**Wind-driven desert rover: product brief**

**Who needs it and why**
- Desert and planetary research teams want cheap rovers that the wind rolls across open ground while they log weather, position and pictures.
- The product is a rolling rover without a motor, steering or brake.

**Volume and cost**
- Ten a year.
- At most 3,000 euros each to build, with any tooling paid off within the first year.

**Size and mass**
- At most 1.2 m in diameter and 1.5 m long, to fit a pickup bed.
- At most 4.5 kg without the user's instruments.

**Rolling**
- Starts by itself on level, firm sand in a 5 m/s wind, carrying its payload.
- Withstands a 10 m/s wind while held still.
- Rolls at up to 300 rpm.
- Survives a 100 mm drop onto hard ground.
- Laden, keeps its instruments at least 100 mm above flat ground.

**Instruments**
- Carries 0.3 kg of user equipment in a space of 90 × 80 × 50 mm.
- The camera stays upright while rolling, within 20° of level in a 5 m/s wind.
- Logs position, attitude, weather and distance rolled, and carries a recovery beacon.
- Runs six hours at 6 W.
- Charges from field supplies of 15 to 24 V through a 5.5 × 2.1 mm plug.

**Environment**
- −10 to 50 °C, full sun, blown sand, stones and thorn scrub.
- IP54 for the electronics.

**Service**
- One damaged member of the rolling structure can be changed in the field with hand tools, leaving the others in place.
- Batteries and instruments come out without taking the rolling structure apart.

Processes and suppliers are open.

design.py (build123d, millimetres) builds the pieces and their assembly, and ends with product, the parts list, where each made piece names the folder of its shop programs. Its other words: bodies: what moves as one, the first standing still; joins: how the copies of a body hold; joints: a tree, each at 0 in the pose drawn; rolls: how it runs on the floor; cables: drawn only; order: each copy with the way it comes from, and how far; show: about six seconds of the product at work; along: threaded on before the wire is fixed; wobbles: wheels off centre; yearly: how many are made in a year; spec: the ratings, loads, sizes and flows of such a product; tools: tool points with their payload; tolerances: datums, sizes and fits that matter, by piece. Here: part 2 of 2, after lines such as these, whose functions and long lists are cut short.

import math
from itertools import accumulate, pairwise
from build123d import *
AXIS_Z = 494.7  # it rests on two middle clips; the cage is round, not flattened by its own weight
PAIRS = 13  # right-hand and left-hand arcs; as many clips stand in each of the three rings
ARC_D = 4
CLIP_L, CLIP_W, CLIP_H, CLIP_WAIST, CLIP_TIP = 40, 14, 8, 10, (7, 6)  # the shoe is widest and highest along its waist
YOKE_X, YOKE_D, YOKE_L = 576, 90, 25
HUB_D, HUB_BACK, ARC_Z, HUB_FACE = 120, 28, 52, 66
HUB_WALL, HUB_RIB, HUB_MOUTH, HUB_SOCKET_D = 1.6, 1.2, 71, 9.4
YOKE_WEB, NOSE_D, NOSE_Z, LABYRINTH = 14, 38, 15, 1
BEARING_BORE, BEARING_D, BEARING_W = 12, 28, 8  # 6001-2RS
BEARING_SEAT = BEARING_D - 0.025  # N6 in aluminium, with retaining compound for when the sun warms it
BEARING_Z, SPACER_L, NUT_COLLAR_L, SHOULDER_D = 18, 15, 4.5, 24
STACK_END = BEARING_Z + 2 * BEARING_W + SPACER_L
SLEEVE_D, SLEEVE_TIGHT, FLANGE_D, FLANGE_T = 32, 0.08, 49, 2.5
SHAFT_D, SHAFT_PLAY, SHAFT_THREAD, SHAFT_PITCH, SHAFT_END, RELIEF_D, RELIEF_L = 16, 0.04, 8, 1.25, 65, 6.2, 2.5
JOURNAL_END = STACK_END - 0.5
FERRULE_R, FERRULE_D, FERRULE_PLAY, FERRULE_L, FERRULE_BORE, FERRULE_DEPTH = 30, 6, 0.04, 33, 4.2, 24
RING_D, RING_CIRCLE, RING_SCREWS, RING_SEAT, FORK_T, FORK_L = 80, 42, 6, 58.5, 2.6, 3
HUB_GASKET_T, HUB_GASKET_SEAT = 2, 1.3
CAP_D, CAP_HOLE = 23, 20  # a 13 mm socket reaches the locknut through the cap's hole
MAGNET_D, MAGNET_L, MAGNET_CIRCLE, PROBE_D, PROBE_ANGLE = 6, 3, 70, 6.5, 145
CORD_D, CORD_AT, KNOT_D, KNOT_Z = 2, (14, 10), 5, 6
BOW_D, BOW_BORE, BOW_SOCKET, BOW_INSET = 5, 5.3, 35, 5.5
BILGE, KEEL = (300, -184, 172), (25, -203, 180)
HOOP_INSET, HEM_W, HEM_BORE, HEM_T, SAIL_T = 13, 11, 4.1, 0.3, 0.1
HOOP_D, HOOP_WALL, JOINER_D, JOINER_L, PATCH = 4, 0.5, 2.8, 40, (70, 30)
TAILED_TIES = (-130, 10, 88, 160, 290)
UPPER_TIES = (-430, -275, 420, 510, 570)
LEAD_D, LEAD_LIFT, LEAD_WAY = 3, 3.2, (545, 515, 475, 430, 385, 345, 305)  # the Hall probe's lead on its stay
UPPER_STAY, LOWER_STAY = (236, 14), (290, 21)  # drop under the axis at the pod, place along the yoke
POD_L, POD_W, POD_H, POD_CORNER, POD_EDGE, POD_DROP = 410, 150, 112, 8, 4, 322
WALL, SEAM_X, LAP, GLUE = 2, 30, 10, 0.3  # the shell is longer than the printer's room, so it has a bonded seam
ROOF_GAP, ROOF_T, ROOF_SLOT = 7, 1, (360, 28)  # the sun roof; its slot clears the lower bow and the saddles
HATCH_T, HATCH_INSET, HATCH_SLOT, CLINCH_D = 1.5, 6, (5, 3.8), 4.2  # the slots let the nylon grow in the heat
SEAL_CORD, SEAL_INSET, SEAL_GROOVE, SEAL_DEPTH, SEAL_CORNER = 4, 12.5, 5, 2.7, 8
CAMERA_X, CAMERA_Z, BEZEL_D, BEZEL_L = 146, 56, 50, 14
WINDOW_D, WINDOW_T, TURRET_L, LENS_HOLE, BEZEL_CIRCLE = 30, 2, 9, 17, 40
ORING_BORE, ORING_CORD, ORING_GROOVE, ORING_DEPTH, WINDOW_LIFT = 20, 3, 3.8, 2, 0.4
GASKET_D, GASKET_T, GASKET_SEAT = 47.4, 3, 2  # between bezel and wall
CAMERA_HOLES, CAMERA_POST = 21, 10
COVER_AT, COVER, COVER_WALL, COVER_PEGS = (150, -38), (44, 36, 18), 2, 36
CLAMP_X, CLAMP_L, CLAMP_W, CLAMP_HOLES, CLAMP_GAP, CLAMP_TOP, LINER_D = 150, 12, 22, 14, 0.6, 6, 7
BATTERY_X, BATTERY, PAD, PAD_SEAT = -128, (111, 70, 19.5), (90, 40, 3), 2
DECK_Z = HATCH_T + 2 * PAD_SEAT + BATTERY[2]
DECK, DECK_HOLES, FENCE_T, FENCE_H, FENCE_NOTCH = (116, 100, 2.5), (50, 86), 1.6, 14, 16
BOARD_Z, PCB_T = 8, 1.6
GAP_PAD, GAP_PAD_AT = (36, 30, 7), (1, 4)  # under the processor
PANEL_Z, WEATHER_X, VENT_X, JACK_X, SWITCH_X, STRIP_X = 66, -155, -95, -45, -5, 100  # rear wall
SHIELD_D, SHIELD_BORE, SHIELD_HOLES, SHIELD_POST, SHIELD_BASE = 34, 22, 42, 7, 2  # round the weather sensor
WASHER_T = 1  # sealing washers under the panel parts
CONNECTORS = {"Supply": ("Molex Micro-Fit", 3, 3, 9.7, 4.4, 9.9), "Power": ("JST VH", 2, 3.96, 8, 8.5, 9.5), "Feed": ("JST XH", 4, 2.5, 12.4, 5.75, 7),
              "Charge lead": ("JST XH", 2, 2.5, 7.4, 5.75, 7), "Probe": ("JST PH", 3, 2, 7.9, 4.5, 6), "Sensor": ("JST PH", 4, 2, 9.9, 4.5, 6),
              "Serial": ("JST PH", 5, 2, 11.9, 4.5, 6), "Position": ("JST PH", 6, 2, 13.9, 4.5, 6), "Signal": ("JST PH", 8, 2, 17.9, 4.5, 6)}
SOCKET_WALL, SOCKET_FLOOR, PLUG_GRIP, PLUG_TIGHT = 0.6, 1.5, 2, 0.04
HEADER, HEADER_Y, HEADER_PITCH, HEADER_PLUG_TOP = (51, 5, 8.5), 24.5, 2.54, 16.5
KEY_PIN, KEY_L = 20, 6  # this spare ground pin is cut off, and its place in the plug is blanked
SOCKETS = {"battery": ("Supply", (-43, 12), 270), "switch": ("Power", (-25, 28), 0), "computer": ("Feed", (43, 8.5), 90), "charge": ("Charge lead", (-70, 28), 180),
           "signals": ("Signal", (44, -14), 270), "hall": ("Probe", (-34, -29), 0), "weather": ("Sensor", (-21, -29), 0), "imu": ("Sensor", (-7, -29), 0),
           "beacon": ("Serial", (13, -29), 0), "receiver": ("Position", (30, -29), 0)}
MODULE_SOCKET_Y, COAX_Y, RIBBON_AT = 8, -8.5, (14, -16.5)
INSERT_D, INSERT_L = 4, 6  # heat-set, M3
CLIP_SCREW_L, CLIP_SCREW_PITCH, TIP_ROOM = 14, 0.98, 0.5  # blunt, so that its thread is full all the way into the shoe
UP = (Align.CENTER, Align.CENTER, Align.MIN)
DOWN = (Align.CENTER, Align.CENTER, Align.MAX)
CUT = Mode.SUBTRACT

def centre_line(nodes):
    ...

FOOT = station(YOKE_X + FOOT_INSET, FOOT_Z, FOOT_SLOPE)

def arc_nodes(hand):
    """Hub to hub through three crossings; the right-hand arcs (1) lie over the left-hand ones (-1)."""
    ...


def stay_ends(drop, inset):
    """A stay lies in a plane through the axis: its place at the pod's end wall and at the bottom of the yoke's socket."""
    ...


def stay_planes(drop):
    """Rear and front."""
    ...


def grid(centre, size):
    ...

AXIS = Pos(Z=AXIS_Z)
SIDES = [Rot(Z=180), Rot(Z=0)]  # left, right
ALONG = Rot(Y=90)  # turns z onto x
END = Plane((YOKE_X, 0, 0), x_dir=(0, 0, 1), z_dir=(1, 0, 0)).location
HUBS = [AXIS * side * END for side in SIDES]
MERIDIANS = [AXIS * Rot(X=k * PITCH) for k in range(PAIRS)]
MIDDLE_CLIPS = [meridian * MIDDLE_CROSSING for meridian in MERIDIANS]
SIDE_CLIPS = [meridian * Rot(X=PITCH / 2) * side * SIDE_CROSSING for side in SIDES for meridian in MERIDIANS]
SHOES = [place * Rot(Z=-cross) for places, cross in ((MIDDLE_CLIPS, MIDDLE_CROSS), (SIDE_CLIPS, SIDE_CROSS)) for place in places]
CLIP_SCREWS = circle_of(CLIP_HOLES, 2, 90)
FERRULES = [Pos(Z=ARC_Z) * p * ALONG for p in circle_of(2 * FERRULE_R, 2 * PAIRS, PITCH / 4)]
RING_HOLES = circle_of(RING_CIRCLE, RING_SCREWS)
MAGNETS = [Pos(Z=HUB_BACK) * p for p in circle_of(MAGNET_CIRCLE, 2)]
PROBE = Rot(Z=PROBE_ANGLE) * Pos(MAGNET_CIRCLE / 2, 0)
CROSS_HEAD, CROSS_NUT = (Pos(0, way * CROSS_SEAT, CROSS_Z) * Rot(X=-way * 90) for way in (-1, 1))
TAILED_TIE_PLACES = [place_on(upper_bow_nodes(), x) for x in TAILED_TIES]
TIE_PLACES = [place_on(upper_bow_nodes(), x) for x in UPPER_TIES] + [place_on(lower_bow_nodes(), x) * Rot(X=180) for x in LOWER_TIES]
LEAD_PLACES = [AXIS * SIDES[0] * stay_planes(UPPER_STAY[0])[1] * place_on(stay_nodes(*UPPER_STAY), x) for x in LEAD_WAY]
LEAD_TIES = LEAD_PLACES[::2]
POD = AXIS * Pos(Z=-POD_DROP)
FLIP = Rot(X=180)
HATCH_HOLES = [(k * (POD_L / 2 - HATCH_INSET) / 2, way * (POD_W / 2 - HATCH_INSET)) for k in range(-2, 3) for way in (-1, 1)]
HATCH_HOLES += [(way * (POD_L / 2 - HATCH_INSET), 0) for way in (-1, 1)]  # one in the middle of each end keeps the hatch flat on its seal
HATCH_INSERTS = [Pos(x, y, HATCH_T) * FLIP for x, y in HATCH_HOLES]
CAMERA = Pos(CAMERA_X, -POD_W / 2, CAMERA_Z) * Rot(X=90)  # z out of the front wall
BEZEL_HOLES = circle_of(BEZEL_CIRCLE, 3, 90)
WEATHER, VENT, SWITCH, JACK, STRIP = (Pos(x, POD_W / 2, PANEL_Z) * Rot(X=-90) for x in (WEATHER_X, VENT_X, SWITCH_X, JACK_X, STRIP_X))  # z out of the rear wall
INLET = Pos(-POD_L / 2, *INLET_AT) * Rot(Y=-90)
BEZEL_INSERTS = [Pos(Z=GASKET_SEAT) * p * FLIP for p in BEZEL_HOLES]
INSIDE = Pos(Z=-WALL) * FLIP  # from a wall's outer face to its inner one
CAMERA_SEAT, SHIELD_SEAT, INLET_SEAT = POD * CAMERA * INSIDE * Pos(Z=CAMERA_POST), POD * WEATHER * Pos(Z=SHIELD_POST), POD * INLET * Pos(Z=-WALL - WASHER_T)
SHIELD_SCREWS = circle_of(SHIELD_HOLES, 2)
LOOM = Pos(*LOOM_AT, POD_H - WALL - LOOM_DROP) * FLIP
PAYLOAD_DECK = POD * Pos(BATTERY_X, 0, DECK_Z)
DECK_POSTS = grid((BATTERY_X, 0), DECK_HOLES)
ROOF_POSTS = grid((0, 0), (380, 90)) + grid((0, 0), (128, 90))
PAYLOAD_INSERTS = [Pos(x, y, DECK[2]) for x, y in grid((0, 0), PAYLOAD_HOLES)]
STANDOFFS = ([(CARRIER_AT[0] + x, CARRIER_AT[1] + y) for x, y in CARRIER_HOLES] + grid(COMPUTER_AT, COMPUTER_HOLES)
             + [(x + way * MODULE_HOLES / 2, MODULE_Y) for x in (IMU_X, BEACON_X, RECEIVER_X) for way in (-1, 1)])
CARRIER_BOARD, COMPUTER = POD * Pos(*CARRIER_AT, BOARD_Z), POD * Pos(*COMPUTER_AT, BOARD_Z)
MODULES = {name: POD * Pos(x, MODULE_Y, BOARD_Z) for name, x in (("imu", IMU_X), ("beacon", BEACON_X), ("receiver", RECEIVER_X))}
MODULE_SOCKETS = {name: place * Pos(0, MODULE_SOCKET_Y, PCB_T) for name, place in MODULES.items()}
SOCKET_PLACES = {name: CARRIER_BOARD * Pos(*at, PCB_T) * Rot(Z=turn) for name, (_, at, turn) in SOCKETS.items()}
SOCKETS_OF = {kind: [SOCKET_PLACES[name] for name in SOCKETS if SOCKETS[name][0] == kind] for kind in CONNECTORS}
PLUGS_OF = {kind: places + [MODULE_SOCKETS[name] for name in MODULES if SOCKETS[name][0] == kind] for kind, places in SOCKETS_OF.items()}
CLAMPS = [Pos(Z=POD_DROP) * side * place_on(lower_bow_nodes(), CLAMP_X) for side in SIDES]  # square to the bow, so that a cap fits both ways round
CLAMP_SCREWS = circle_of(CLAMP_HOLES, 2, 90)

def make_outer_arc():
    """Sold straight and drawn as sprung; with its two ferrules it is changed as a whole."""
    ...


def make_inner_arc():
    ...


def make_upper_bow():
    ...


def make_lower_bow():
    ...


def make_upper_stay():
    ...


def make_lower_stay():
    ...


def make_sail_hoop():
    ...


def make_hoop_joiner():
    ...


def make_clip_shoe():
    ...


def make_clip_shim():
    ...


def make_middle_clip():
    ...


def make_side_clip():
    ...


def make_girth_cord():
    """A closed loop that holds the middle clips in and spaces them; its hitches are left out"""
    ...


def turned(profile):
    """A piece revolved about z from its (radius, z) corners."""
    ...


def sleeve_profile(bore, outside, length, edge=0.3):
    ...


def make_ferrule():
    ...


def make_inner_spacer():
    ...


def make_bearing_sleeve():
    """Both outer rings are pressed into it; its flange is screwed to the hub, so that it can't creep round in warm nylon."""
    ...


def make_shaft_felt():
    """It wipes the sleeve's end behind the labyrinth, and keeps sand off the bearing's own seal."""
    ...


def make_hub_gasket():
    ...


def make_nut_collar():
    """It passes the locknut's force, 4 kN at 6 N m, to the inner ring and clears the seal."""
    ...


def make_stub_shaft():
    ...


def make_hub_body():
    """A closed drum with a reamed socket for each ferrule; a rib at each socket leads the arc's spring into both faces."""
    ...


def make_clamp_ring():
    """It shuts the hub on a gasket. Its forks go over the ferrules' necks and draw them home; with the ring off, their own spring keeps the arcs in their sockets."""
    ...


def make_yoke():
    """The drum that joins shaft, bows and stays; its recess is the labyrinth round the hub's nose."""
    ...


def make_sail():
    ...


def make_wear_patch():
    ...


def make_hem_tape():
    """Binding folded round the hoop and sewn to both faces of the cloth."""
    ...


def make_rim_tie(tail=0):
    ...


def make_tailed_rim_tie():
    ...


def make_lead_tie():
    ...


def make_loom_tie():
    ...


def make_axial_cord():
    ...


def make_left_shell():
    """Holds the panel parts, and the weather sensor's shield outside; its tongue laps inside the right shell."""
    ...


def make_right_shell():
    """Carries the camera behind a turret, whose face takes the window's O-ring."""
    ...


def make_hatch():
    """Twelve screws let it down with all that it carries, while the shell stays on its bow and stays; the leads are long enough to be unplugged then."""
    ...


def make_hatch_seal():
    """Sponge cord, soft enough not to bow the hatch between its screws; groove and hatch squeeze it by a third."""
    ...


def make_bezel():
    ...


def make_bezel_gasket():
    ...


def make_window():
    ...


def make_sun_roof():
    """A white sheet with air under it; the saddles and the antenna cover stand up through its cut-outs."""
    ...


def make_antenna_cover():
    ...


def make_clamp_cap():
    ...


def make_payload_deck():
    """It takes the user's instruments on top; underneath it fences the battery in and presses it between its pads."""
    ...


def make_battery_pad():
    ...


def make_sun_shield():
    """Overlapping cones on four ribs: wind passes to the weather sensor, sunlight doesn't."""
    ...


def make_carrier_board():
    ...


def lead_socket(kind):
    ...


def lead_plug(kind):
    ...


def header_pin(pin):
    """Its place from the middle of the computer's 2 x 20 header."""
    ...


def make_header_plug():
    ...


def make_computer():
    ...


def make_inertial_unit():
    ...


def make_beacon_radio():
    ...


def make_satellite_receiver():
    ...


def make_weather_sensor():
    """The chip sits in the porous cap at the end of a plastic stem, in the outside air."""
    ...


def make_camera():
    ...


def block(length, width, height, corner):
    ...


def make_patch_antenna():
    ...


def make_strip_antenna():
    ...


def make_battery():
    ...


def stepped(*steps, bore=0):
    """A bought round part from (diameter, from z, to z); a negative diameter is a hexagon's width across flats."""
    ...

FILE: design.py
def bored(piece, diameter, top, depth):
    with BuildPart() as drilled:
        add(piece)
        with Locations((0, 0, top)):
            Cylinder(diameter / 2, depth, align=DOWN, mode=CUT)
    return drilled.part


def make_hall_probe():
    return stepped((9, -3, 0), (PROBE_D, 0, YOKE_L))


def make_main_switch():
    return stepped((12, -28, -20), (16, -20, 0), (18, 0, 2), (12, 2, 3.5))


def make_charge_socket():
    return bored(stepped((6.5, -13, -8), (8, -8, 0), (10, 0, 2)), 5.6, 2, 10)


def make_socket_plug():
    return stepped((5.7, -5, 0), (12, 0, 2))


def make_vent():
    return bored(stepped((12, -8, 0), (-17, 0, 3), (16, 3, 7)), 7, 5, 13)


def make_inlet_socket():
    """It goes through the wall from inside, so that the plug on its leads passes no hole."""
    return stepped((6.5, -9, -3), (-12, -3, 0), (8, 0, 15))


def make_inlet_plug():
    return bored(stepped((6, -32, -24), (9, -24, -9), (10, -9, 0)), 8, 0, 6)


# ---- Bought hardware
def make_bearing_inner():
    return stepped((17.1, 0, BEARING_W), bore=BEARING_BORE)


def make_bearing_outer():
    return turned(sleeve_profile(17.7, BEARING_D, BEARING_W))


def make_dust_cap():
    r = CAP_HOLE / 2
    return turned([(0, 0), (r - 1.2, 0), (r - 1.2, -HUB_WALL - 2), (r - 0.3, -HUB_WALL - 2), (r + 0.5, -HUB_WALL), (r, -HUB_WALL), (r, 0), (CAP_D / 2, 0), (CAP_D / 2, 0.8), (CAP_D / 2 - 2, 1.5), (0, 1.5)])


def make_window_o_ring():
    with BuildPart() as ring:
        Torus((ORING_BORE + ORING_CORD) / 2, ORING_CORD / 2)
    return ring.part


def make_clamp_liner():
    return stepped((LINER_D, -CLAMP_L / 2, CLAMP_L / 2), bore=BOW_D)


def clinch_standoff(size, length):
    """Blind, so that the hatch stays tight; its head lies flush in the outer face."""
    return bored(stepped((CLINCH_D, 0, length)), size, length, 3 * size - 2)


def sealing_washer(bore, outside):
    """Its free thickness: the panel nut squeezes it by a sixth."""
    return stepped((outside, -0.1, WASHER_T + 0.1), bore=bore)


def screw(size, length, head, height, key, crown):
    with BuildPart() as piece:
        Cylinder(head / 2, height, align=UP)
        fillet(piece.edges().group_by(Axis.Z)[-1], crown)
        Cylinder(size / 2, length, align=DOWN)
        with BuildSketch(Plane.XY.offset(height)):
            RegularPolygon(key / 2, 6, major_radius=False)
        extrude(amount=-0.55 * height, mode=CUT)
    return piece.part


if __name__ == "__main__":
    outer_arc, inner_arc, ferrule = make_outer_arc(), make_inner_arc(), make_ferrule()
    middle_clip, side_clip, clip_shoe, clip_shim = make_middle_clip(), make_side_clip(), make_clip_shoe(), make_clip_shim()
    hub_body, clamp_ring, hub_gasket, dust_cap = make_hub_body(), make_clamp_ring(), make_hub_gasket(), make_dust_cap()
    yoke, stub_shaft, shaft_felt, nut_collar = make_yoke(), make_stub_shaft(), make_shaft_felt(), make_nut_collar()
    bearing_inner, bearing_outer, inner_spacer, bearing_sleeve = make_bearing_inner(), make_bearing_outer(), make_inner_spacer(), make_bearing_sleeve()
    upper_stay, lower_stay = make_upper_stay(), make_lower_stay()
    rim_tie, tailed_rim_tie, lead_tie = make_rim_tie(), make_tailed_rim_tie(), make_lead_tie()
    clamp_cap, clamp_liner, battery_pad = make_clamp_cap(), make_clamp_liner(), make_battery_pad()
    standoff, deck_post = clinch_standoff(2.5, BOARD_Z), clinch_standoff(3, DECK_Z)
    insert, magnet = stepped((INSERT_D, -INSERT_L, 0), bore=3), stepped((MAGNET_D, 0, MAGNET_L))
    ring_screw, cross_bolt, clamp_screw = screw(3, 16, 5.5, 3, 2.5, 0.3), screw(4, 35, 7, 4, 3, 0.4), screw(3, 12, 5.5, 3, 2.5, 0.3)
    pod_screw, board_screw = screw(3, 8, 5.7, 1.65, 2, 1.4), screw(2.5, 5, 4.5, 2.5, 2, 0.25)
    sensor_screw, clip_screw = screw(2.2, 6.5, 4.2, 1.8, 1.3, 0.8), screw(2.2, CLIP_SCREW_L, 4.2, 1.8, 1.3, 0.8)
    shaft_nut = stepped((-13, 0, 6.8), (12, 6.8, 9.2), bore=SHAFT_THREAD)
    cross_nut, socket_nut = stepped((-7, 0, 3.2), (6.2, 3.2, 5), bore=4), stepped((-13, 0, 4), bore=8)
    bearing_seats = [Pos(Z=z) for z in (BEARING_Z, STACK_END - BEARING_W)]
    upright, on_washer = AXIS * Rot(X=90), Pos(Z=WASHER_T)
    patch_z = KEEL[1] + HOOP_INSET + HEM_W + 1 + PATCH[1] / 2

    assembly = Compound(children=[
        POD * make_left_shell(),  # Left shell-1
        POD * make_right_shell(),  # Right shell-1
        POD * make_hatch(),  # Hatch-1
        POD * Pos(Z=HATCH_T + SEAL_DEPTH / 2) * make_hatch_seal(),  # Hatch seal-1
        POD * CAMERA * make_bezel(),  # Bezel-1
        POD * CAMERA * Pos(Z=(GASKET_SEAT - GASKET_T) / 2) * make_bezel_gasket(),  # Bezel gasket-1
        POD * CAMERA * Pos(Z=TURRET_L + WINDOW_LIFT) * make_window(),  # Window-1
        POD * CAMERA * Pos(Z=TURRET_L + (WINDOW_LIFT - ORING_DEPTH) / 2) * make_window_o_ring(),  # Window O-ring-1
        CAMERA_SEAT * make_camera(),  # Camera-1
        POD * WEATHER * on_washer * make_weather_sensor(),  # Weather sensor-1
        POD * WEATHER * sealing_washer(16, 19),  # Sensor gasket-1
        POD * WEATHER * INSIDE * stepped((-20, 0, 4), bore=16),  # Sensor nut-1
        SHIELD_SEAT * make_sun_shield(),  # Sun shield-1
        *[CAMERA_SEAT * Pos(x, y, PCB_T) * sensor_screw for x, y in grid((0, 0), (CAMERA_HOLES, CAMERA_HOLES))],  # Sensor screw
        *[SHIELD_SEAT * Pos(Z=SHIELD_BASE) * p * sensor_screw for p in SHIELD_SCREWS],  # Sensor screw
        POD * Pos(Z=POD_H + ROOF_GAP) * make_sun_roof(),  # Sun roof-1
        *[POD * Pos(x, y, POD_H + ROOF_GAP + ROOF_T) * sensor_screw for x, y in ROOF_POSTS],  # Sensor screw
        *[POD * p * insert for p in HATCH_INSERTS],  # Insert M3
        *[PAYLOAD_DECK * p * insert for p in PAYLOAD_INSERTS],  # Insert M3
        *[POD * CAMERA * p * insert for p in BEZEL_INSERTS],  # Insert M3
        *[POD * clamp * Pos(Z=-CLAMP_GAP / 2) * p * insert for clamp in CLAMPS for p in CLAMP_SCREWS],  # Insert M3
        *[hub * Pos(Z=STACK_END) * p * insert for hub in HUBS for p in RING_HOLES],  # Insert M3
        *[POD * Pos(x, y) * FLIP * pod_screw for x, y in HATCH_HOLES],  # Pod screw
        *[POD * Pos(x, y, DECK_Z + DECK[2]) * pod_screw for x, y in DECK_POSTS],  # Pod screw
        *[POD * CAMERA * p * INSIDE * pod_screw for p in BEZEL_HOLES],  # Pod screw
        POD * SWITCH * on_washer * make_main_switch(),  # Main switch-1
        POD * SWITCH * INSIDE * stepped((-19, 0, 3), bore=16),  # Switch nut-1
        POD * SWITCH * sealing_washer(16, 19),  # Switch gasket-1
        POD * JACK * on_washer * make_charge_socket(),  # Charge socket-1
        POD * JACK * on_washer * Pos(Z=2) * make_socket_plug(),  # Socket dust plug-1
        INLET_SEAT * make_inlet_socket(),  # Inlet socket-1
        INLET_SEAT * Pos(Z=9) * FLIP * make_inlet_plug(),  # Inlet plug-1
        *[POD * place * socket_nut for place in (JACK * INSIDE, INLET)],  # Socket nut
        *[POD * place * sealing_washer(8, 11) for place in (JACK, INLET * INSIDE)],  # Socket gasket
        POD * VENT * on_washer * make_vent(),  # Vent-1
        POD * VENT * sealing_washer(12, 20),  # Vent gasket-1
        POD * VENT * INSIDE * stepped((-17, 0, 4), bore=12),  # Panel nut-1
        POD * STRIP * INSIDE * make_strip_antenna(),  # Beacon antenna-1
        POD * Pos(BATTERY_X, 0, HATCH_T + PAD_SEAT) * make_battery(),  # Battery-1
        *[POD * Pos(BATTERY_X, 0, z + (PAD_SEAT - PAD[2]) / 2) * battery_pad for z in (HATCH_T, DECK_Z - PAD_SEAT)],  # Battery pad
        *[POD * Pos(x, y) * deck_post for x, y in DECK_POSTS],  # Deck post
        PAYLOAD_DECK * make_payload_deck(),  # Payload deck-1
        *[POD * Pos(x, y) * standoff for x, y in STANDOFFS],  # Standoff
        *[POD * Pos(x, y, BOARD_Z + PCB_T) * board_screw for x, y in STANDOFFS],  # Board screw
        COMPUTER * Pos(*GAP_PAD_AT, HATCH_T - BOARD_Z) * block(*GAP_PAD, 1),  # Thermal pad-1
        POD * LOOM * make_loom_tie(),  # Loom tie-1
        CARRIER_BOARD * make_carrier_board(),  # Carrier board-1
        COMPUTER * make_computer(),  # Computer-1
        MODULES["imu"] * make_inertial_unit(),  # Inertial unit-1
        MODULES["beacon"] * make_beacon_radio(),  # Beacon radio-1
        MODULES["receiver"] * make_satellite_receiver(),  # Satellite receiver-1
        *[place * lead_socket("Supply") for place in SOCKETS_OF["Supply"]],  # Supply socket
        *[place * lead_plug("Supply") for place in PLUGS_OF["Supply"]],  # Supply plug
        *[place * lead_socket("Power") for place in SOCKETS_OF["Power"]],  # Power socket
        *[place * lead_plug("Power") for place in PLUGS_OF["Power"]],  # Power plug
        *[place * lead_socket("Feed") for place in SOCKETS_OF["Feed"]],  # Feed socket
        *[place * lead_plug("Feed") for place in PLUGS_OF["Feed"]],  # Feed plug
        *[place * lead_socket("Charge lead") for place in SOCKETS_OF["Charge lead"]],  # Charge lead socket
        *[place * lead_plug("Charge lead") for place in PLUGS_OF["Charge lead"]],  # Charge lead plug
        *[place * lead_socket("Probe") for place in SOCKETS_OF["Probe"]],  # Probe socket
        *[place * lead_plug("Probe") for place in PLUGS_OF["Probe"]],  # Probe plug
        *[place * lead_socket("Sensor") for place in SOCKETS_OF["Sensor"]],  # Sensor socket
        *[place * lead_plug("Sensor") for place in PLUGS_OF["Sensor"]],  # Sensor plug
        *[place * lead_socket("Serial") for place in SOCKETS_OF["Serial"]],  # Serial socket
        *[place * lead_plug("Serial") for place in PLUGS_OF["Serial"]],  # Serial plug
        *[place * lead_socket("Position") for place in SOCKETS_OF["Position"]],  # Position socket
        *[place * lead_plug("Position") for place in PLUGS_OF["Position"]],  # Position plug
        *[place * lead_socket("Signal") for place in SOCKETS_OF["Signal"]],  # Signal socket
        *[place * lead_plug("Signal") for place in PLUGS_OF["Signal"]],  # Signal plug
        COMPUTER * Pos(0, HEADER_Y, PCB_T) * make_header_plug(),  # Header plug-1
        POD * Pos(*COVER_AT, POD_H) * make_patch_antenna(),  # Patch antenna-1
        POD * Pos(*COVER_AT, POD_H) * make_antenna_cover(),  # Antenna cover-1
        *[POD * clamp * ALONG * clamp_liner for clamp in CLAMPS],  # Clamp liner
        *[POD * clamp * clamp_cap for clamp in CLAMPS],  # Clamp cap
        *[POD * clamp * Pos(Z=CLAMP_TOP) * p * clamp_screw for clamp in CLAMPS for p in CLAMP_SCREWS],  # Clamp screw
        AXIS * make_lower_bow(),  # Lower bow-1
        AXIS * make_upper_bow(),  # Upper bow-1
        *[AXIS * side * plane * upper_stay for side in SIDES for plane in stay_planes(UPPER_STAY[0])],  # Upper stay
        *[AXIS * side * plane * lower_stay for side in SIDES for plane in stay_planes(LOWER_STAY[0])],  # Lower stay
        upright * Pos(Z=-SAIL_T / 2) * make_sail(),  # Sail-1
        upright * Pos(0, patch_z, -1.5 * SAIL_T) * make_wear_patch(),  # Wear patch-1
        AXIS * make_hem_tape(),  # Hem tape-1
        AXIS * make_sail_hoop(),  # Sail hoop-1
        AXIS * Pos(Z=KEEL[1] + HOOP_INSET) * ALONG * make_hoop_joiner(),  # Hoop joiner-1
        *[AXIS * place * rim_tie for place in TIE_PLACES],  # Rim tie
        *[AXIS * place * tailed_rim_tie for place in TAILED_TIE_PLACES],  # Tailed rim tie
        *[place * FLIP * lead_tie for place in LEAD_TIES],  # Lead tie
        AXIS * Pos(0, CORD_AT[1], CORD_AT[0]) * ALONG * make_axial_cord(),  # Axial cord-1
        HUBS[0] * PROBE * make_hall_probe(),  # Hall probe-1
        *[end * yoke for end in HUBS],  # Yoke
        *[end * stub_shaft for end in HUBS],  # Stub shaft
        *[end * Pos(Z=YOKE_WEB) * shaft_felt for end in HUBS],  # Shaft felt
        *[end * CROSS_HEAD * cross_bolt for end in HUBS],  # Cross bolt
        *[end * CROSS_NUT * cross_nut for end in HUBS],  # Cross nut
        *[end * seat * bearing_inner for end in HUBS for seat in bearing_seats],  # Bearing inner ring
        *[end * Pos(Z=BEARING_Z + BEARING_W) * inner_spacer for end in HUBS],  # Inner spacer
        *[end * Pos(Z=STACK_END + NUT_COLLAR_L) * FLIP * nut_collar for end in HUBS],  # Nut collar
        *[end * Pos(Z=STACK_END + NUT_COLLAR_L) * shaft_nut for end in HUBS],  # Shaft locknut
        *[hub * seat * bearing_outer for hub in HUBS for seat in bearing_seats],  # Bearing outer ring
        *[hub * bearing_sleeve for hub in HUBS],  # Bearing sleeve
        *[hub * hub_body for hub in HUBS],  # Hub body
        *[hub * clamp_ring for hub in HUBS],  # Clamp ring
        *[hub * Pos(Z=HUB_FACE - HUB_WALL - (HUB_GASKET_SEAT + HUB_GASKET_T) / 2) * hub_gasket for hub in HUBS],  # Hub gasket
        *[hub * Pos(Z=RING_SEAT) * p * ring_screw for hub in HUBS for p in RING_HOLES],  # Ring screw
        *[hub * Pos(Z=HUB_FACE) * dust_cap for hub in HUBS],  # Dust cap
        *[HUBS[0] * place * magnet for place in MAGNETS],  # Magnet
        *[hub * place * ferrule for hub in HUBS for place in FERRULES],  # Ferrule
        *[meridian * outer_arc for meridian in MERIDIANS],  # Outer arc
        *[meridian * inner_arc for meridian in MERIDIANS],  # Inner arc
        *[place * middle_clip for place in MIDDLE_CLIPS],  # Middle clip
        *[place * side_clip for place in SIDE_CLIPS],  # Side clip
        *[place * clip_shoe for place in SHOES],  # Clip shoe
        *[place * clip_shim for place in SHOES],  # Clip shim
        *[place * Pos(Z=-CLIP_H) * p * FLIP * clip_screw for place in SHOES for p in CLIP_SCREWS],  # Clip screw
        MERIDIANS[0] * make_girth_cord(),  # Girth cord-1
    ])


def copies(name, last, first=1):
    return [f"{name}-{k}" for k in range(first, last + 1)]


def made(name, material, finish, **more):
    return {name: {"folder": name.lower().replace(" ", "_"), "material": material, "finish": finish, **more}}


def bought(name, finish, material, grams, **more):
    return {"bought": name, "finish": finish, "material": material, "grams": grams, **more}


def stainless(standard):
    return {"bought": standard, "material": "stainless steel 304", "finish": "stainless steel"}


def thread(male, size, pitch, start, end, x=0, y=0):
    return {"male": male, "d": size, "pitch": pitch, "from": [x, y, start], "to": [x, y, end]}


def way_of(place, x=0, y=0, z=1):
    return [round(v, 5) for v in (place * Pos(x, y, z)).position - place.position]


def put(names, way, travel):
    return {"put": [names] if isinstance(names, str) else names, "from": way, "travel": travel}


def ferrules_of(k, hand):
    """The ferrules at the left and right end of arc k."""
    seats = [(hub * place).position for hub in HUBS for place in FERRULES]
    ends = [(MERIDIANS[k] * Pos(arc_nodes(hand)[i][0])).position for i in (0, -1)]
    return [f"Ferrule-{min(range(len(seats)), key=lambda n: (seats[n] - end).length) + 1}" for end in ends]


CLIP_COPIES = copies("Middle clip", len(MIDDLE_CLIPS)) + copies("Side clip", len(SIDE_CLIPS))
SHELLS = ["Left shell-1", "Right shell-1"]
INSERT_HOSTS = ([SHELLS[x > SEAM_X] for x, _ in HATCH_HOLES] + ["Payload deck-1"] * len(PAYLOAD_INSERTS) + ["Bezel-1"] * len(BEZEL_INSERTS)
                + [shell for shell in SHELLS for _ in CLAMP_SCREWS] + [hub for hub in copies("Hub body", 2) for _ in RING_HOLES])


def inserts_in(*hosts):
    return [f"Insert M3-{k}" for k, host in enumerate(INSERT_HOSTS, 1) if host in hosts]


def cage_joins():
    """The clips need none: their screws draw them tight on the arcs."""
    joins = []
    for k in range(PAIRS):
        for arc, hand in ((f"Outer arc-{k + 1}", 1), (f"Inner arc-{k + 1}", -1)):
            joins += [[arc, ferrule, "glue"] for ferrule in ferrules_of(k, hand)]  # toughened epoxy
        joins.append(["Girth cord-1", f"Middle clip-{k + 1}", "tie"])  # hitched to the eye, so that it stays taut while the cage flattens below
    joins += [[f"Bearing outer ring-{k + 1}", f"Bearing sleeve-{k // 2 + 1}", "press"] for k in range(4)]
    for n in (1, 2):
        joins += [[f"Bearing sleeve-{n}", f"Hub body-{n}", "press"], [f"Dust cap-{n}", f"Clamp ring-{n}", "snap"], [f"Magnet-{n}", "Hub body-1", "glue"]]
    return joins


def board_connectors(half):
    return [copy for kind, places in SOCKETS_OF.items() for copy in copies(f"{kind} {half}", len(places))]


UNIT_PLUGS = {"Sensor plug-3": "Inertial unit-1", "Serial plug-2": "Beacon radio-1", "Position plug-2": "Satellite receiver-1", "Header plug-1": "Computer-1"}
CLINCHED = copies("Standoff", len(STANDOFFS)) + copies("Deck post", len(DECK_POSTS))


def frame_joins():
    joins = [[f"Insert M3-{k}", host, "press"] for k, host in enumerate(INSERT_HOSTS, 1)]  # knurled and melted in
    joins += [[*SHELLS, "glue"], ["Socket dust plug-1", "Charge socket-1", "press"], ["Hall probe-1", "Yoke-1", "glue"], ["Loom tie-1", SHELLS[0], "tie"]]
    for socket, plug in zip(board_connectors("socket"), board_connectors("plug")):
        joins += [[socket, "Carrier board-1", "solder"], [plug, socket, "press"]]
    joins += [[plug, unit, "press"] for plug, unit in UNIT_PLUGS.items()] + [[post, "Hatch-1", "press"] for post in CLINCHED]
    joins += [[piece, SHELLS[1], "glue"] for piece in ("Beacon antenna-1", "Patch antenna-1", "Antenna cover-1")]
    joins += [["Battery pad-1", "Hatch-1", "glue"], ["Battery pad-2", "Battery-1", "glue"], ["Thermal pad-1", "Hatch-1", "glue"], ["Hatch seal-1", SHELLS[0], "glue"]]
    joins += [[f"{stay}-{k + 1}", host, "glue"] for stay in ("Upper stay", "Lower stay") for k in range(4) for host in (SHELLS[k // 2], f"Yoke-{k // 2 + 1}")]
    for n in (1, 2):
        joins += [["Upper bow-1", f"Yoke-{n}", "glue"], ["Lower bow-1", f"Yoke-{n}", "glue"], [f"Shaft felt-{n}", f"Yoke-{n}", "glue"],
                  ["Axial cord-1", f"Yoke-{n}", "tie"]]  # the cord ends in a stopper knot
    joins += [["Hoop joiner-1", "Sail hoop-1", "glue"]] + [[cloth, "Sail-1", "sew"] for cloth in ("Hem tape-1", "Wear patch-1")]
    upper = copies("Rim tie", len(UPPER_TIES)) + copies("Tailed rim tie", len(TAILED_TIES))
    for tie in upper + copies("Rim tie", len(TIE_PLACES), len(UPPER_TIES) + 1):
        joins += [[tie, "Upper bow-1" if tie in upper else "Lower bow-1", "tie"], [tie, "Hem tape-1", "tie"]]
    return joins + [[tie, "Upper stay-2", "tie"] for tie in copies("Lead tie", len(LEAD_TIES))]


ABOVE, BELOW, FRONT, REAR, LEFT, RIGHT = [0, 0, 1], [0, 0, -1], [0, -1, 0], [0, 1, 0], [-1, 0, 0], [1, 0, 0]


def pod_steps():
    # The last pod screw of hatch, deck and bezel
    hatch, deck, bezel = accumulate(map(len, (HATCH_HOLES, DECK_POSTS, BEZEL_HOLES)))
    return [
        {"put": ["Left shell-1"]}, put("Right shell-1", RIGHT, 30), put(copies("Insert M3", hatch), BELOW, 10),
        *[put(inserts_in(shell)[-len(CLAMP_SCREWS):], way_of(clamp), 10) for shell, clamp in zip(SHELLS, CLAMPS)],
        put(["Switch gasket-1", "Socket gasket-1", "Vent gasket-1", "Sensor gasket-1"], REAR, 20),
        put(["Main switch-1", "Charge socket-1", "Vent-1", "Weather sensor-1"], REAR, 40), put(["Switch nut-1", "Socket nut-1", "Panel nut-1", "Sensor nut-1"], FRONT, 35),
        put("Socket dust plug-1", REAR, 15), put("Sun shield-1", REAR, 45), put(copies("Sensor screw", 6, 5), REAR, 50),
        put("Socket gasket-2", RIGHT, 10), {"put": ["Inlet socket-1"], "path": [[40, 0, 0], [0, 0, -POD_H]]}, put("Socket nut-2", LEFT, 20), put("Beacon antenna-1", FRONT, 20),
        put(["Bezel gasket-1", "Window O-ring-1"], FRONT, 15), put("Window-1", FRONT, 10),
        {"group": "bezel", "steps": [{"put": ["Bezel-1"]}, put(inserts_in("Bezel-1"), REAR, 10)]}, put("@bezel", FRONT, 20), put(copies("Pod screw", bezel, deck + 1), REAR, 45),
        put("Camera-1", REAR, 30), put(copies("Sensor screw", 4), REAR, 15), put("Patch antenna-1", ABOVE, 10), put("Antenna cover-1", ABOVE, 20),
        put("Sun roof-1", ABOVE, 30), put(copies("Sensor screw", 6 + len(ROOF_POSTS), 7), ABOVE, 15),
        {"put": ["Loom tie-1"], "in_place": "threaded"}, put("Hatch seal-1", BELOW, 10),
        # The hatch is loaded and plugged in beside the shell, and then raised into it
        {"group": "hatch", "steps": [{"put": ["Hatch-1"]}, put(CLINCHED, BELOW, 30),
                                     put(["Battery pad-1", "Thermal pad-1"], ABOVE, 30), put("Battery-1", ABOVE, 30), put("Battery pad-2", ABOVE, 10),
                                     {"group": "deck", "steps": [{"put": ["Payload deck-1"]}, put(inserts_in("Payload deck-1"), ABOVE, 10)]},
                                     put("@deck", ABOVE, 20), put(copies("Pod screw", deck, hatch + 1), ABOVE, 10),
                                     {"group": "carrier", "steps": [{"put": ["Carrier board-1"]}, put(board_connectors("socket"), ABOVE, 15)]}, put("@carrier", ABOVE, 10),
                                     put(list(UNIT_PLUGS.values()), ABOVE, 10), put(copies("Board screw", len(STANDOFFS)), ABOVE, 25),
                                     put(board_connectors("plug") + list(UNIT_PLUGS), ABOVE, 20)]},
        put("@hatch", BELOW, 40), put(copies("Pod screw", hatch), BELOW, 15)]


def frame_steps():
    steps = [{"group": "lower bow", "steps": [{"put": ["Lower bow-1"]}, {"put": copies("Clamp liner", 2), "along": "Lower bow-1"}]}, put("@lower bow", ABOVE, 30)]
    for n, clamp in enumerate(CLAMPS, 1):
        steps += [put(f"Clamp cap-{n}", way_of(clamp), 20), put(copies("Clamp screw", 2 * n, 2 * n - 1), way_of(clamp), 20)]
    for n, side in enumerate(SIDES, 1):
        steps += [{"group": f"yoke {n}", "steps": [{"put": [f"Yoke-{n}"]}, put(f"Stub shaft-{n}", way_of(side * END, z=-1), 85), put(f"Shaft felt-{n}", way_of(side * END), 55),
                                                  put(f"Cross nut-{n}", way_of(side * END * CROSS_NUT), 40), put(f"Cross bolt-{n}", way_of(side * END * CROSS_HEAD), 70)]},
                  put(f"@yoke {n}", way_of(side * FOOT, -1, 0, 0), 45)]
    steps += [put("Hall probe-1", RIGHT, 30), put("Upper bow-1", ABOVE, 45)]
    steps += [put(f"{name}-{2 * i + j + 1}", way_of(side * plane * stay_ends(*stay)[0], 1, 0, 0), 30)
              for name, stay in (("Upper stay", UPPER_STAY), ("Lower stay", LOWER_STAY)) for i, side in enumerate(SIDES) for j, plane in enumerate(stay_planes(stay[0]))]
    return steps + [
        put("Inlet plug-1", LEFT, 10), {"put": copies("Lead tie", len(LEAD_TIES)), "in_place": "tied"}, {"put": ["Axial cord-1"], "in_place": "threaded"},
        {"group": "sail", "steps": [{"put": ["Sail hoop-1"]}, put("Hoop joiner-1", BELOW, 15), put("Hem tape-1", FRONT, 15),
                                    put("Sail-1", FRONT, 10), put("Wear patch-1", REAR, 10)]},
        put("@sail", FRONT, 100), {"put": copies("Rim tie", len(TIE_PLACES)) + copies("Tailed rim tie", len(TAILED_TIES)), "in_place": "tied"}]

def cage_steps():
    """The ferrules are bonded to the straight rods on the bench, and each rod is bent and plugged in end after end."""
    steps = []
    for n, out in ((1, LEFT), (2, RIGHT)):
        first, second = ([f"Bearing inner ring-{k}", f"Bearing outer ring-{k}"] for k in (2 * n - 1, 2 * n))
        steps += [{"group": f"hub {n}", "steps": [
                      {"put": [f"Hub body-{n}"]}, put(inserts_in(f"Hub body-{n}"), out, 25), *[put(copies("Magnet", 2), RIGHT, 20)] * (n == 1),
                      {"group": f"sleeve {n}", "steps": [{"put": [f"Bearing sleeve-{n}"]}, put(first, out, 40), put(f"Inner spacer-{n}", out, 40), put(second, out, 20)]},
                      put(f"@sleeve {n}", out, 55)]},
                  put(f"@hub {n}", out, 60), put(f"Nut collar-{n}", out, 20), put(f"Shaft locknut-{n}", out, 20)]
    steps += [put(f"Ferrule-{k}", way_of(place), FERRULE_L) for k, place in enumerate((hub * place for hub in HUBS for place in FERRULES), 1)]
    steps += [put(f"{arc}-{k}", way_of(meridian), 60) for arc in ("Inner arc", "Outer arc") for k, meridian in enumerate(MERIDIANS, 1)]
    for n, out in ((1, LEFT), (2, RIGHT)):
        steps += [put(f"Hub gasket-{n}", out, 10), put(f"Clamp ring-{n}", out, 20), put(copies("Ring screw", n * RING_SCREWS, (n - 1) * RING_SCREWS + 1), out, 25), put(f"Dust cap-{n}", out, 10)]
    for k, (clip, shoe) in enumerate(zip(CLIP_COPIES, SHOES), 1):
        steps += [put(f"Clip shim-{k}", way_of(shoe, 0, 1, 0), 15), put(f"Clip shoe-{k}", way_of(shoe), 10),
                  put(clip, way_of(shoe, z=-1), 10), put(copies("Clip screw", 2 * k, 2 * k - 1), way_of(shoe, z=-1), 15)]
    return steps + [{"put": ["Girth cord-1"], "in_place": "threaded"}]


def through(place, at=(0, 0, 0), heading=ABOVE):
    """A point of a cable and the way it runs there, both in the coordinates of a place."""
    return ["frame", [round(v, 2) for v in (place * Pos(*at)).position], way_of(place, *heading)]


def contact(place, kind, along, heading):
    """Where a wire meets its crimp contact in a plug, so far along the row."""
    return through(place, (along, 0, CONNECTORS[kind][5] + PLUG_GRIP), heading)


def cable(diameter, colour, *points):
    return {"d": diameter, "finish": f"{colour} plastic", "through": list(points)}


def wires(socket, diameter, colours, way):
    """One wire for each pin of a socket on the carrier board; way gives the points that lead there, from the pin's place along the row."""
    kind = SOCKETS[socket][0]
    pins, pitch = CONNECTORS[kind][1:3]
    row = [(k - (pins - 1) / 2) * pitch for k in range(pins)]
    return [cable(diameter, colour, *way(s), contact(SOCKET_PLACES[socket], kind, s, BELOW)) for colour, s in zip(colours.split(), row)]


def module_wires(socket):
    start, end = MODULE_SOCKETS[socket], SOCKET_PLACES[socket]
    arch, heading = Pos((start.position + end.position) / 2), tuple((end.position - start.position).normalized())
    return wires(socket, SIGNAL_WIRE, SENSOR_COLOURS, lambda s: [contact(start, SOCKETS[socket][0], s, ABOVE), through(arch, (s, 0, 26), heading)])


def header_wires(socket, diameter, colours, pins, arch):
    """From the computer's header pins, listed in the order of the socket's pins."""
    top = COMPUTER * Pos(0, HEADER_Y, PCB_T + HEADER_PLUG_TOP)
    starts = (through(top, (*header_pin(pin), 0)) for pin in pins)
    return wires(socket, diameter, colours, lambda s: [next(starts), arch(s)])


def loom(across, down):
    """Under the roof, clear of the payload, through the tie, and on in a loop that lets the hatch down."""
    return [through(POD * LOOM, (-45, across, down), RIGHT), through(POD * LOOM, (0, across, down), RIGHT),
            through(POD, (32 - across, 0, 98 - 4 * down), FRONT), through(POD, (0, -42 + across, 86 - 4 * down), (-0.9, 0, -0.4))]


POWER_PINS = (2, 4, 6, 14)  # 5 V twice, ground twice
SIGNAL_PINS = (9, 11, 3, 5, 10, 8, 33, 32)  # ground, Hall input, SDA, SCL, then receive and send for the beacon and for the satellite receiver
POWER_WIRE, SIGNAL_WIRE, COAX_D, RIBBON_T, SENSOR_COLOURS = 1.6, 0.9, 1.1, 0.3, "red yellow blue black"  # AWG 22 and AWG 28


def harness():
    """Every lead between shell and hatch has a loop of 100 or more."""
    battery_end = POD * Pos(BATTERY_X + BATTERY[0] / 2, 0, HATCH_T + PAD_SEAT + BATTERY[2] / 2)
    return [
        *wires("battery", POWER_WIRE, "red white black", lambda s: [through(battery_end, (0, -s, 0), RIGHT), through(battery_end, (12, -s, 5), (0.7, 0, 0.7)),
                                                                    through(POD, (-40, 22 - s, 44), (0.9, 0.4, 0))]),
        *wires("charge", POWER_WIRE, "red black", lambda s: [through(POD * JACK, (-s, 0, WASHER_T - 13), BELOW), through(POD, (JACK_X - s, 10, 84), FRONT),
                                                             through(POD, (JACK_X - 8 - s, -10, 68), BELOW), through(POD, (JACK_X - 8 - s, 16, 52), REAR)]),
        *wires("switch", POWER_WIRE, "red red", lambda s: [through(POD * SWITCH, (s, 0, WASHER_T - 28), BELOW), through(POD, (SWITCH_X + s, 10, 80), FRONT),
                                                           through(POD, (SWITCH_X + 12 + s, -6, 64), BELOW), through(POD, (SWITCH_X + 8 + s, 18, 48), REAR)]),
        *header_wires("computer", POWER_WIRE, "red red black black", POWER_PINS, lambda s: through(POD, (81, 29 + s, 44 + s), (-0.9, -0.4, 0))),
        *header_wires("signals", SIGNAL_WIRE, "black white yellow blue green grey orange brown", SIGNAL_PINS, lambda s: through(POD, (88 + 0.6 * s, 15 - 0.8 * s, 54), (-0.8, -0.6, 0))),
        *wires("weather", SIGNAL_WIRE, SENSOR_COLOURS, lambda s: [through(POD * WEATHER, (s / 2, 0, WASHER_T - 8), BELOW), through(POD, (WEATHER_X + 4 + s / 2, 54, 82)),
                                                                  *loom(s * 0.45, -SIGNAL_WIRE / 2)]),
        *wires("hall", SIGNAL_WIRE, "red white black", lambda s: [through(INLET_SEAT, (0, -s / 2, -9), BELOW), *loom(s * 0.45, SIGNAL_WIRE / 2)]),
        *module_wires("imu"), *module_wires("beacon"), *module_wires("receiver"),
        cable(RIBBON_T, "white", through(CAMERA_SEAT, (0, 0, PCB_T + 2.5)), through(POD, (CAMERA_X, 10, 74), REAR), through(POD, (CAMERA_X - 6, 30, 60), BELOW),
              through(POD, (CAMERA_X - 12, 8, 46), FRONT), through(COMPUTER, (*RIBBON_AT, PCB_T + 5.5), BELOW)),
        cable(COAX_D, "black", through(MODULES["receiver"], (0, COAX_Y, PCB_T + 2)), through(POD, (92, -10, 80), REAR), through(POD, (122, 40, 90), RIGHT),
              through(POD, (COVER_AT[0] + 4, -15, 90), FRONT), through(POD, (*COVER_AT, POD_H - 6)), through(POD, (*COVER_AT, POD_H))),
        cable(COAX_D, "black", through(MODULES["beacon"], (0, COAX_Y, PCB_T + 2)), through(POD, (60, -40, 92), (0.7, 0.7, 0)), through(POD, (72, 20, 92), REAR),
              through(POD * STRIP * INSIDE, (-25, 0, 1), BELOW)),
        # The probe's own lead ends outside the pod, in its moulded plug
        cable(LEAD_D, "light grey", through(HUBS[0] * PROBE, (0, 0, -3), BELOW), through(HUBS[0] * PROBE, (18, 10, -22), (0.85, 0.5, -0.15)),
              *[through(place, (0, 0, LEAD_LIFT + k % 2), LEFT) for k, place in enumerate(LEAD_PLACES)], through(INLET_SEAT, (0, 0, 41), BELOW))]


ALLOY, SOFT_ALLOY, NYLON, WHITE = "aluminium 7075-T6", "aluminium 6061-T6", "PA12", "white plastic"
BLACK_ROD, PALE_ROD, ORANGE = "#26221f anodised", "aluminium", "#e2420a plastic"
TYRE = copies("Outer arc", PAIRS) + copies("Inner arc", PAIRS) + copies("Clip shoe", PAIRS)

product = {
    "name": "Wind-driven wire-cage desert rover",
    "yearly": 10,
    "pieces": {
        **made("Middle clip", NYLON, WHITE),
        **made("Side clip", NYLON, WHITE),
        **made("Clip shoe", NYLON, WHITE),
        **made("Clip shim", NYLON, WHITE),
        **made("Ferrule", SOFT_ALLOY, "aluminium"),
        **made("Hub body", NYLON, WHITE),
        **made("Clamp ring", NYLON, WHITE),
        **made("Inner spacer", SOFT_ALLOY, "aluminium"),
        **made("Bearing sleeve", SOFT_ALLOY, "aluminium"),
        **made("Hub gasket", "foam", "black rubber"),  # closed-cell EPDM sponge
        **made("Shaft felt", "felt", "light grey plastic"),
        **made("Nut collar", SOFT_ALLOY, "aluminium"),
        **made("Stub shaft", ALLOY, "#e2420a anodised", threads=[thread(True, SHAFT_THREAD, SHAFT_PITCH, JOURNAL_END + RELIEF_L, SHAFT_END)]),
        **made("Yoke", NYLON, WHITE),
        **made("Upper bow", ALLOY, PALE_ROD),
        **made("Lower bow", ALLOY, PALE_ROD),
        **made("Upper stay", ALLOY, BLACK_ROD, flexible=True),
        **made("Lower stay", ALLOY, BLACK_ROD, flexible=True),
        **made("Sail", "fabric", ORANGE),  # coated ripstop nylon, drawn flat and without its belly
        **made("Wear patch", "fabric", ORANGE),  # polyester sailcloth
        **made("Sail hoop", ALLOY, PALE_ROD, flexible=True),
        **made("Hoop joiner", ALLOY, "aluminium"),
        **made("Left shell", NYLON, WHITE),
        **made("Right shell", NYLON, WHITE),
        **made("Hatch", "aluminium 5052-H32", "aluminium"),
        **made("Bezel", NYLON, "black plastic"),
        **made("Bezel gasket", "foam", "black rubber"),  # closed-cell EPDM sponge
        **made("Window", "PC", "clear"),
        **made("Antenna cover", NYLON, WHITE),
        **made("Sun shield", NYLON, WHITE),
        **made("Sun roof", "PC", WHITE),  # opaque, UV-stable sheet
        **made("Clamp cap", NYLON, WHITE),
        **made("Payload deck", NYLON, WHITE),
        **made("Battery pad", "foam", "dark grey plastic"),
        **made("Carrier board", "FR4", "green plastic"),
        **{arc: bought(f"pultruded glass-fibre rod {ARC_D} x {centre_line(arc_nodes(hand)).length:.0f}, epoxy, black, UV-stable", "#26221f plastic", "glass-fibre epoxy", 44, flexible=True)
           for arc, hand in (("Outer arc", 1), ("Inner arc", -1))},
        "Girth cord": bought("braided polyethylene cord 1.5 mm", "black plastic", "fabric", 5),
        "Axial cord": bought("braided polyethylene cord 2 mm", "black plastic", "fabric", 3),
        "Hem tape": bought("polyester binding tape 30 mm", "#8f1a05 plastic", "fabric", 17),  # sold flat, drawn as folded
        "Rim tie": bought("cable tie 4.8 x 100, UV-stable, trimmed", WHITE, "PA6", 0.7, flexible=True),
        "Tailed rim tie": bought("cable tie 4.8 x 100, UV-stable", WHITE, "PA6", 0.8, flexible=True),
        **{tie: bought("cable tie 2.5 x 100, 80 N, UV-stable, trimmed", WHITE, "PA6", 0.15, flexible=True) for tie in ("Lead tie", "Loom tie")},
        **{f"Bearing {ring} ring": {"bought": "BEARING 6001 2RS, sealed on both sides, stainless", "material": "stainless steel 420"} for ring in ("inner", "outer")},
        "Dust cap": bought(f"blanking plug for a {CAP_HOLE} mm hole", ORANGE, "TPE", 1),
        "Magnet": {"bought": "MAGNET 6x3"},
        "Hall probe": bought("Hall switch probe 6.5 x 25, 3.3 V, open drain, IP67", "black plastic", "PBT-GF30", 4),
        "Hatch seal": bought("closed-cell EPDM foam cord 4 mm, spliced to a loop of 1010", "black rubber", "foam", 4),
        "Window O-ring": {"bought": "ORING 20x3", "material": "silicone"},
        "Clamp liner": bought("rubber sleeve 5 x 7 x 12", "black rubber", "rubber EPDM", 0.3),
        "Standoff": bought("blind self-clinching standoff M2.5 x 8", "zinc steel", "cold-heading steel C10C", 0.7, threads=[thread(False, 2.5, 0.45, BOARD_Z, BOARD_Z - 5)]),
        "Deck post": bought("blind self-clinching standoff M3 x 25", "zinc steel", "cold-heading steel C10C", 2.3, threads=[thread(False, 3, 0.5, DECK_Z, DECK_Z - 6.5)]),
        "Thermal pad": bought("soft thermal gap pad 36 x 30 x 7, 6 W/m K, self-adhesive", "light grey plastic", "silicone", 22),
        "Battery": bought("lithium-ion battery pack 2S3P 18650, 7.2 V 9600 mAh 69 Wh, with protection board and 10k thermistor on a three-wire lead", "#2457a8 plastic", "PVC", 300),
        "Computer": bought("Raspberry Pi 4 single-board computer 5 V 4 W with heat sink, memory card and wireless link", "#1d7a3c plastic", "FR4", 52),
        "Camera": bought("wide-angle camera module 28 x 28, M12 lens, 3.3 V 0.8 W", "black plastic", "FR4", 12),
        "Inertial unit": bought("nine-axis inertial sensor module, I2C, 3.3 V", "#1f4fa0 plastic", "FR4", 3),
        "Beacon radio": bought("LoRa radio module 868 MHz, serial, 3.3 V 0.4 W", "#1f4fa0 plastic", "FR4", 6),
        "Satellite receiver": bought("GNSS receiver module, serial, 3.3 V 0.15 W", "#b02020 plastic", "FR4", 5),
        "Weather sensor": bought("BME280 temperature, pressure and humidity probe with porous cap, M16 x 1.5, I2C, 3.3 V", WHITE, "PA6", 10, threads=[thread(True, 16, 1.5, 0, -8)]),
        "Sensor nut": bought("gland nut M16 x 1.5", "light grey plastic", "PA6", 0.8, threads=[thread(False, 16, 1.5, 0, 4)]),
        "Patch antenna": bought("active GNSS patch antenna 25 x 25, self-adhesive", "#c9b79c plastic", "ceramic", 14),
        "Beacon antenna": bought("strip antenna 868 MHz, self-adhesive", "black plastic", "FR4", 2),
        "Main switch": bought("latching push switch 16 mm, IP67, 24 V 5 A", "black plastic", "PA6", 9, threads=[thread(True, 16, 1, 0, -20)]),
        "Switch nut": bought("panel nut M16 x 1", "black plastic", "PA6", 0.5, threads=[thread(False, 16, 1, 0, 3)]),
        "Charge socket": {"bought": "JACK 5.5x2.1"},
        "Socket nut": stainless("ISO4035 M8x1"),
        "Socket dust plug": bought("dust plug for a 5.5 mm socket", "black rubber", "silicone", 0.4),
        "Vent": bought("membrane vent M12 x 1.5, IP67", "light grey plastic", "PA6", 2, threads=[thread(True, 12, 1.5, 0, -8)]),
        "Inlet socket": bought("M8 panel socket, 3 pins, keyed, rear mounting, IP67", "nickel", "brass C360", 6, threads=[thread(True, 8, 1, 0, 15)]),
        "Inlet plug": bought("M8 cable plug, 3 pins, keyed, moulded, IP67", "black plastic", "PA6", 5, threads=[thread(False, 8, 1, 0, -6)]),
        "Panel nut": bought("gland nut M12 x 1.5", "light grey plastic", "PA6", 0.7, threads=[thread(False, 12, 1.5, 0, 4)]),
        "Vent gasket": bought("sealing washer 12 x 20 x 1.2", "black rubber", "rubber EPDM", 0.1),
        **{gasket: bought("sealing washer 16 x 19 x 1.2", "black rubber", "rubber EPDM", 0.1) for gasket in ("Switch gasket", "Sensor gasket")},
        "Socket gasket": bought("sealing washer 8 x 11 x 1.2", "black rubber", "rubber EPDM", 0.1),
        **{f"{kind} {half}": bought(f"{series} {half}, {pins} pins, keyed", WHITE, "PA6", round(0.05 * pins * pitch, 1))
           for kind, (series, pins, pitch, *_) in CONNECTORS.items() for half in ("socket", "plug")},
        "Header plug": bought(f"crimp plug 2 x 20, pitch 2.54, 3 A a contact, keyed at pin {KEY_PIN}", "black plastic", "PA6", 4),
        "Insert M3": {"bought": "INSERT M3x6"},
        "Ring screw": stainless("ISO4762 M3x16 with nylon patch"),
        "Cross bolt": stainless("ISO4762 M4x35"),
        "Cross nut": stainless("ISO10511 M4"),
        "Shaft locknut": stainless("ISO7040 M8"),
        "Clamp screw": stainless("ISO4762 M3x12 with nylon patch"),
        "Pod screw": stainless("ISO7380 M3x8 with nylon patch"),
        "Board screw": stainless("ISO4762 M2.5x5 with nylon patch"),
        "Sensor screw": stainless("TAPPING 2.2x6.5"),
        "Clip screw": {**stainless(f"thread-forming screw for plastics 2.2 x {CLIP_SCREW_L}, pan head, blunt end"), "threads": [thread(True, 2.2, -CLIP_SCREW_PITCH, 0, -CLIP_SCREW_L)]},
    },
    "bodies": {
        "frame": ["Left shell-1"],
        "cage": TYRE + CLIP_COPIES + copies("Clip shoe", len(SHOES), PAIRS + 1) + copies("Clip shim", len(SHOES)) + copies("Clip screw", 2 * len(SHOES)) + ["Girth cord-1"]
        + copies("Ferrule", 4 * PAIRS) + inserts_in(*copies("Hub body", 2)) + copies("Ring screw", 2 * RING_SCREWS) + copies("Bearing outer ring", 4)
        + [copy for name in ("Hub body", "Clamp ring", "Hub gasket", "Bearing sleeve", "Dust cap", "Magnet") for copy in copies(name, 2)],
    },
    "joins": frame_joins() + cage_joins(),
    "joints": [{"name": "hubs", "type": "hinge", "on": "frame", "moves": "cage", "at": [0, 0, AXIS_Z], "axis": RIGHT}],
    "rolls": {"along": FRONT, "wheels": [["hubs", *TYRE]], "wobbles": True},  # the cage is centred, but thirteen-sided: its axis rises and falls from clip to clip
    # Battery rail, 7.2 V, 2.5 A peak: pack - supply socket - 5 A fuse - main switch on the power socket - shunt.
    # A load switch after the shunt, driven by the pack's thermistor, opens at 60 C and closes again at 55 C.
    # Charge rail, 15 to 24 V, 1 A, centre plus: charge socket - 2 A fuse - blocking diode - charger on the carrier board, which joins behind the pack's fuse.
    # It gives 1 A up to 8.3 V, and only while the pack's thermistor, on the third wire of the supply plug, reads 0 to 40 C.
    # 5 V rail, 3 A, from the carrier board's converter: feed socket - computer, which feeds the camera over its ribbon.
    # 3.3 V rail, 0.3 A, from the carrier board's regulator: inertial unit, weather sensor and battery monitor (I2C), receiver and beacon radio (serial),
    # Hall probe (one input, through the sealed inlet). Each has its own keyed socket, and all signals reach the computer by eight wires. Two coaxial leads run to the antennas.
    # The wind is the only drive: there is no motor, brake or stop button, and no cable crosses the joint.
    "cables": harness(),
    "tools": [{"on": "Payload deck-1", "at": list((PAYLOAD_DECK * Pos(Z=DECK[2])).position), "payload_kg": 0.3}],
    "tolerances": {"Hub body": {"features": [{"at": [SLEEVE_D / 2, 0, BEARING_Z + BEARING_W / 2], "size": "H7"}]},
                   "Bearing sleeve": {"features": [{"at": [BEARING_SEAT / 2, 0, BEARING_Z + BEARING_W / 2], "size": "H6", "ra": 0.8}]},
                   "Stub shaft": {"features": [{"at": [BEARING_BORE / 2, 0, BEARING_Z + BEARING_W / 2], "size": "js6", "ra": 0.8}]}},
    "order": pod_steps() + frame_steps() + cage_steps(),
    "show": [{"move": {"roll": 3200}, "seconds": 6}],
    "spec": {"grams": 3800, "volts": 7.2, "watts": 6, "run_hours": 6, "ip": 54, "use": "outdoor", "celsius": [-10, 50], "rpm": 300,
             "loads": [{"on": "Sail-1", "newtons": 37, "way": FRONT}]},  # wind of 10 m/s
}
